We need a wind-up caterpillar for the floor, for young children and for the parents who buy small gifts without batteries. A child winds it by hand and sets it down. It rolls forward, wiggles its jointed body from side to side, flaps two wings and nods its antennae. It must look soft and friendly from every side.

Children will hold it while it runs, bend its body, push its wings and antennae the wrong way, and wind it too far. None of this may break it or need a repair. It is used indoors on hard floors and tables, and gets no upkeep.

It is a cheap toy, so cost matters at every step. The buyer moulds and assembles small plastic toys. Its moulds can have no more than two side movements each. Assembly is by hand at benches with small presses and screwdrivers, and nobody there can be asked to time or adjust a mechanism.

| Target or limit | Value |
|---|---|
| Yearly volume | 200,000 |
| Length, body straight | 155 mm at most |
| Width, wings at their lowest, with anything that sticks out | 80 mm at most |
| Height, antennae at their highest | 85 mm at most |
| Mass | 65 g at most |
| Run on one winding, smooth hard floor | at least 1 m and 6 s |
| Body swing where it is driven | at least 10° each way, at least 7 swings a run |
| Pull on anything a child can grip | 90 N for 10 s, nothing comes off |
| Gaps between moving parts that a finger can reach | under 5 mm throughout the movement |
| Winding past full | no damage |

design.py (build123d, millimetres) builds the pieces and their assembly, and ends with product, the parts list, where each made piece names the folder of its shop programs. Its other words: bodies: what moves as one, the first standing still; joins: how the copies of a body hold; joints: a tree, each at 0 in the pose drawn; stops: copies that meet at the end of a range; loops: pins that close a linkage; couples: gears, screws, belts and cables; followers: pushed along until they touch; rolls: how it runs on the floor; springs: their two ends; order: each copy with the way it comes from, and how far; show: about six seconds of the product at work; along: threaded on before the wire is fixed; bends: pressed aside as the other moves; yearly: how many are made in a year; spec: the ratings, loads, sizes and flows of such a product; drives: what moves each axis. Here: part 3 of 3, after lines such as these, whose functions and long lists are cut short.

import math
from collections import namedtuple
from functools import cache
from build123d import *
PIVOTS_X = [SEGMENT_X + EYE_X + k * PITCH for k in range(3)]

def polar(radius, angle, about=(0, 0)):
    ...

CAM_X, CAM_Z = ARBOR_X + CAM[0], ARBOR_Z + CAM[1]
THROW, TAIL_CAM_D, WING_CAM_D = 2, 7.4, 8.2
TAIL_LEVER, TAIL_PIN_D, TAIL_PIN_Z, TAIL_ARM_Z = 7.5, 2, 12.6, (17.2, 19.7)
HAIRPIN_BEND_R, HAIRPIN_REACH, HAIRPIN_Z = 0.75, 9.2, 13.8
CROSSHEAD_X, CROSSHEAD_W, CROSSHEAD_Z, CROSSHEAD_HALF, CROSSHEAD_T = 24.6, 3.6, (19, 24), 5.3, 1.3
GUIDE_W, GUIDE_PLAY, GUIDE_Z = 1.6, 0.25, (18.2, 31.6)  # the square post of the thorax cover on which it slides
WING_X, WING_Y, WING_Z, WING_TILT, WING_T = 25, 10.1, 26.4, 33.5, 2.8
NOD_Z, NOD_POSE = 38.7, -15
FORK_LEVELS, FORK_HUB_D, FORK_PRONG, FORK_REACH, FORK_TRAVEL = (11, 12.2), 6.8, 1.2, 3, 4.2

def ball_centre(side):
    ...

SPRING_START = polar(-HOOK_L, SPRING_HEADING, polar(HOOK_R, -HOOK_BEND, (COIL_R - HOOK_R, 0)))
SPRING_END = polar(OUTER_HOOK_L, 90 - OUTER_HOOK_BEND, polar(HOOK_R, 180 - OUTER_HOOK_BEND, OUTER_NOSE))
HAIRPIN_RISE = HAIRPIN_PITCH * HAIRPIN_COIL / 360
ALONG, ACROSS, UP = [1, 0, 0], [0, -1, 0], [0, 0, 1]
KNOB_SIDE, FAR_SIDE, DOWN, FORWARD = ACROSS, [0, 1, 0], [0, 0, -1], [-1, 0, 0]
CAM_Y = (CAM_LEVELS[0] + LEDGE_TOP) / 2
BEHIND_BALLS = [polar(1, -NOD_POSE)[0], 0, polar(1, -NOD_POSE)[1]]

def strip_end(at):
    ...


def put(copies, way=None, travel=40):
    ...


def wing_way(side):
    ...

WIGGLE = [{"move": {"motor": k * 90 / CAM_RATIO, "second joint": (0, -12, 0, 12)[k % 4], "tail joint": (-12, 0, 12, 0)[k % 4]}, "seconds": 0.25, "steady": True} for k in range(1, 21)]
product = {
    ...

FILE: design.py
    "loops": [
        {"type": "slot", "between": ["tail slider", "cam shaft"], "at": [CAM_X, -CAM_Y, CAM_Z + THROW], "axis": ACROSS, "along": UP},
        {"type": "slot", "between": ["wing slider", "cam shaft"], "at": [CAM_X + THROW, CAM_Y, CAM_Z], "axis": ACROSS, "along": ALONG},
        {"type": "slot", "between": ["antennae", "cam shaft"], "at": [CAM_X + THROW, sum(FORK_LEVELS) / 2, CAM_Z], "axis": ACROSS, "along": UP},
        {"type": "slot", "between": ["first segment", "tail slider"], "at": [PIVOTS_X[0], -TAIL_LEVER, HAIRPIN_Z + HAIRPIN_RISE / 2], "axis": UP, "along": ACROSS},
    ],
    "followers": [
        {"joint": "crosshead", "between": ["Crosshead-1", "Wing slider-1"], "toward": -1},
        {"joint": "left wing", "between": ["Left wing-1", "Crosshead-1"], "toward": 1},
        {"joint": "right wing", "between": ["Right wing-1", "Crosshead-1"], "toward": 1},
    ],
    "drives": [{"joint": "motor", "by": ["Partition-1", "Main gear-1"], "rated": 0.017, "peak": 0.033, "speed": 155}],
    "springs": [{"copy": "Mainspring-1", "from": ["thorax", strip_end(SPRING_END)], "to": ["knob", strip_end(SPRING_START)]},
                {"copy": "Wing spring-1", "from": ["crosshead", [CROSSHEAD_X, 0, CROSSHEAD_Z[1]]], "to": ["thorax", [CROSSHEAD_X, 0, GUIDE_Z[1]]]}],
    "bends": [["Ratchet-1", "Main gear-1"]],
    "rolls": {"along": FORWARD, "wheels": [["axle", "Tyre-1"], ["axle", "Tyre-2"], ["roller", "Roller-1"]], "driven_by": "axle"},
    "order": [
        {"group": "winder", "steps": [put("Arbor-1"), put("Knob-1", KNOB_SIDE, 8)]},  # the knob is moulded round it, not pushed on
        {"group": "cam shaft", "steps": [put("Cam shaft-1"), put("Cam gear-1", FAR_SIDE, 15)]},
        {"group": "axle", "steps": [put("Axle-1"), put("Axle pinion-1", FAR_SIDE, 15)]},
        {"group": "left wheel", "steps": [put("Wheel-1"), put("Tyre-1", KNOB_SIDE, 5)]},
        {"group": "right wheel", "steps": [put("Wheel-2"), put("Tyre-2", FAR_SIDE, 5)]},
        {"group": "motor", "steps": [
            put("Gear case-1"), *(put(copy, KNOB_SIDE, 25) for copy in (
                "@axle", "Drive gear-1", "Second gear-1", "@cam shaft", "Main gear-1", "Third gear-1", "Governor pinion-1", "Ratchet-1")),
            *(put(copy, KNOB_SIDE) for copy in (
                "Partition-1", "Governor rotor-1", "Mainspring-1", "Spring case-1", "Tail slider-1", "Tail cam-1", "@left wheel", "@winder")),
            *(put(copy, FAR_SIDE, 20) for copy in ("Wing slider-1", "Wing cam-1", "@right wheel"))]},
        {"group": "cover", "steps": [
            put("Thorax cover-1"), put("Wing spring-1", DOWN, 20), put("Crosshead-1", DOWN, 15),
            put("Left wing-1", wing_way(-1), 15), put("Right wing-1", wing_way(1), 15), put("Hinge pin-1, Hinge pin-2", FORWARD, 25)]},
        {"group": "antennae", "steps": [put("Antennae-1"), put("Antenna cap-1, Antenna cap-2", BEHIND_BALLS, 8), put("Antenna fork-1", FAR_SIDE, 8)]},
        {"group": "head", "steps": [put("Face-1"), put("Eye-1", KNOB_SIDE, 10), put("Eye-2", FAR_SIDE, 10), put("@antennae", ALONG, 20), put("Nape-1", ALONG, 20), put("Screw-7", ALONG, 35)]},
        put("Belly-1"), *(put(copy, UP, 25) for copy in ("Segment bottom-1", "Tail spring-1", "Segment bottom-2", "Tail bottom-1")), put("@motor", UP),
        put("Roller-1, Tail tip-1", UP, 25), put("Tail top-1", UP, 25), put("Screw-6", DOWN, 25),
        put("Segment top-2", UP, 25), put("Screw-5", DOWN, 25), put("Segment top-1", UP, 25), put("Screw-4", DOWN, 25),
        put("@cover", UP, 25), put("Screw-3", DOWN, 25), put("@head", UP), put("Screw-1, Screw-2", DOWN, 20),
    ],
    "show": [{"move": {"knob": -540}, "seconds": 1.2}, *WIGGLE],
    "spec": {
        "size": [140, 60, 70],
        "grams": 56,
        # The pull that toys must bear for ten seconds on all that a child can grip; the right wing mirrors the left.
        "loads": [*({"on": copy, "newtons": 90, "way": way} for copy, way in (
            ("Knob-1", KNOB_SIDE), ("Tail tip-1", ALONG), ("Left wing-1", [0, *polar(1, 90 + WING_TILT)]))),
            {"on": "Antennae-1", "newtons": 90, "way": UP, "at": list((Location((0, 0, NOD_Z), (0, NOD_POSE, 0)) * Pos(ball_centre(-1))).position)}],
    },
}
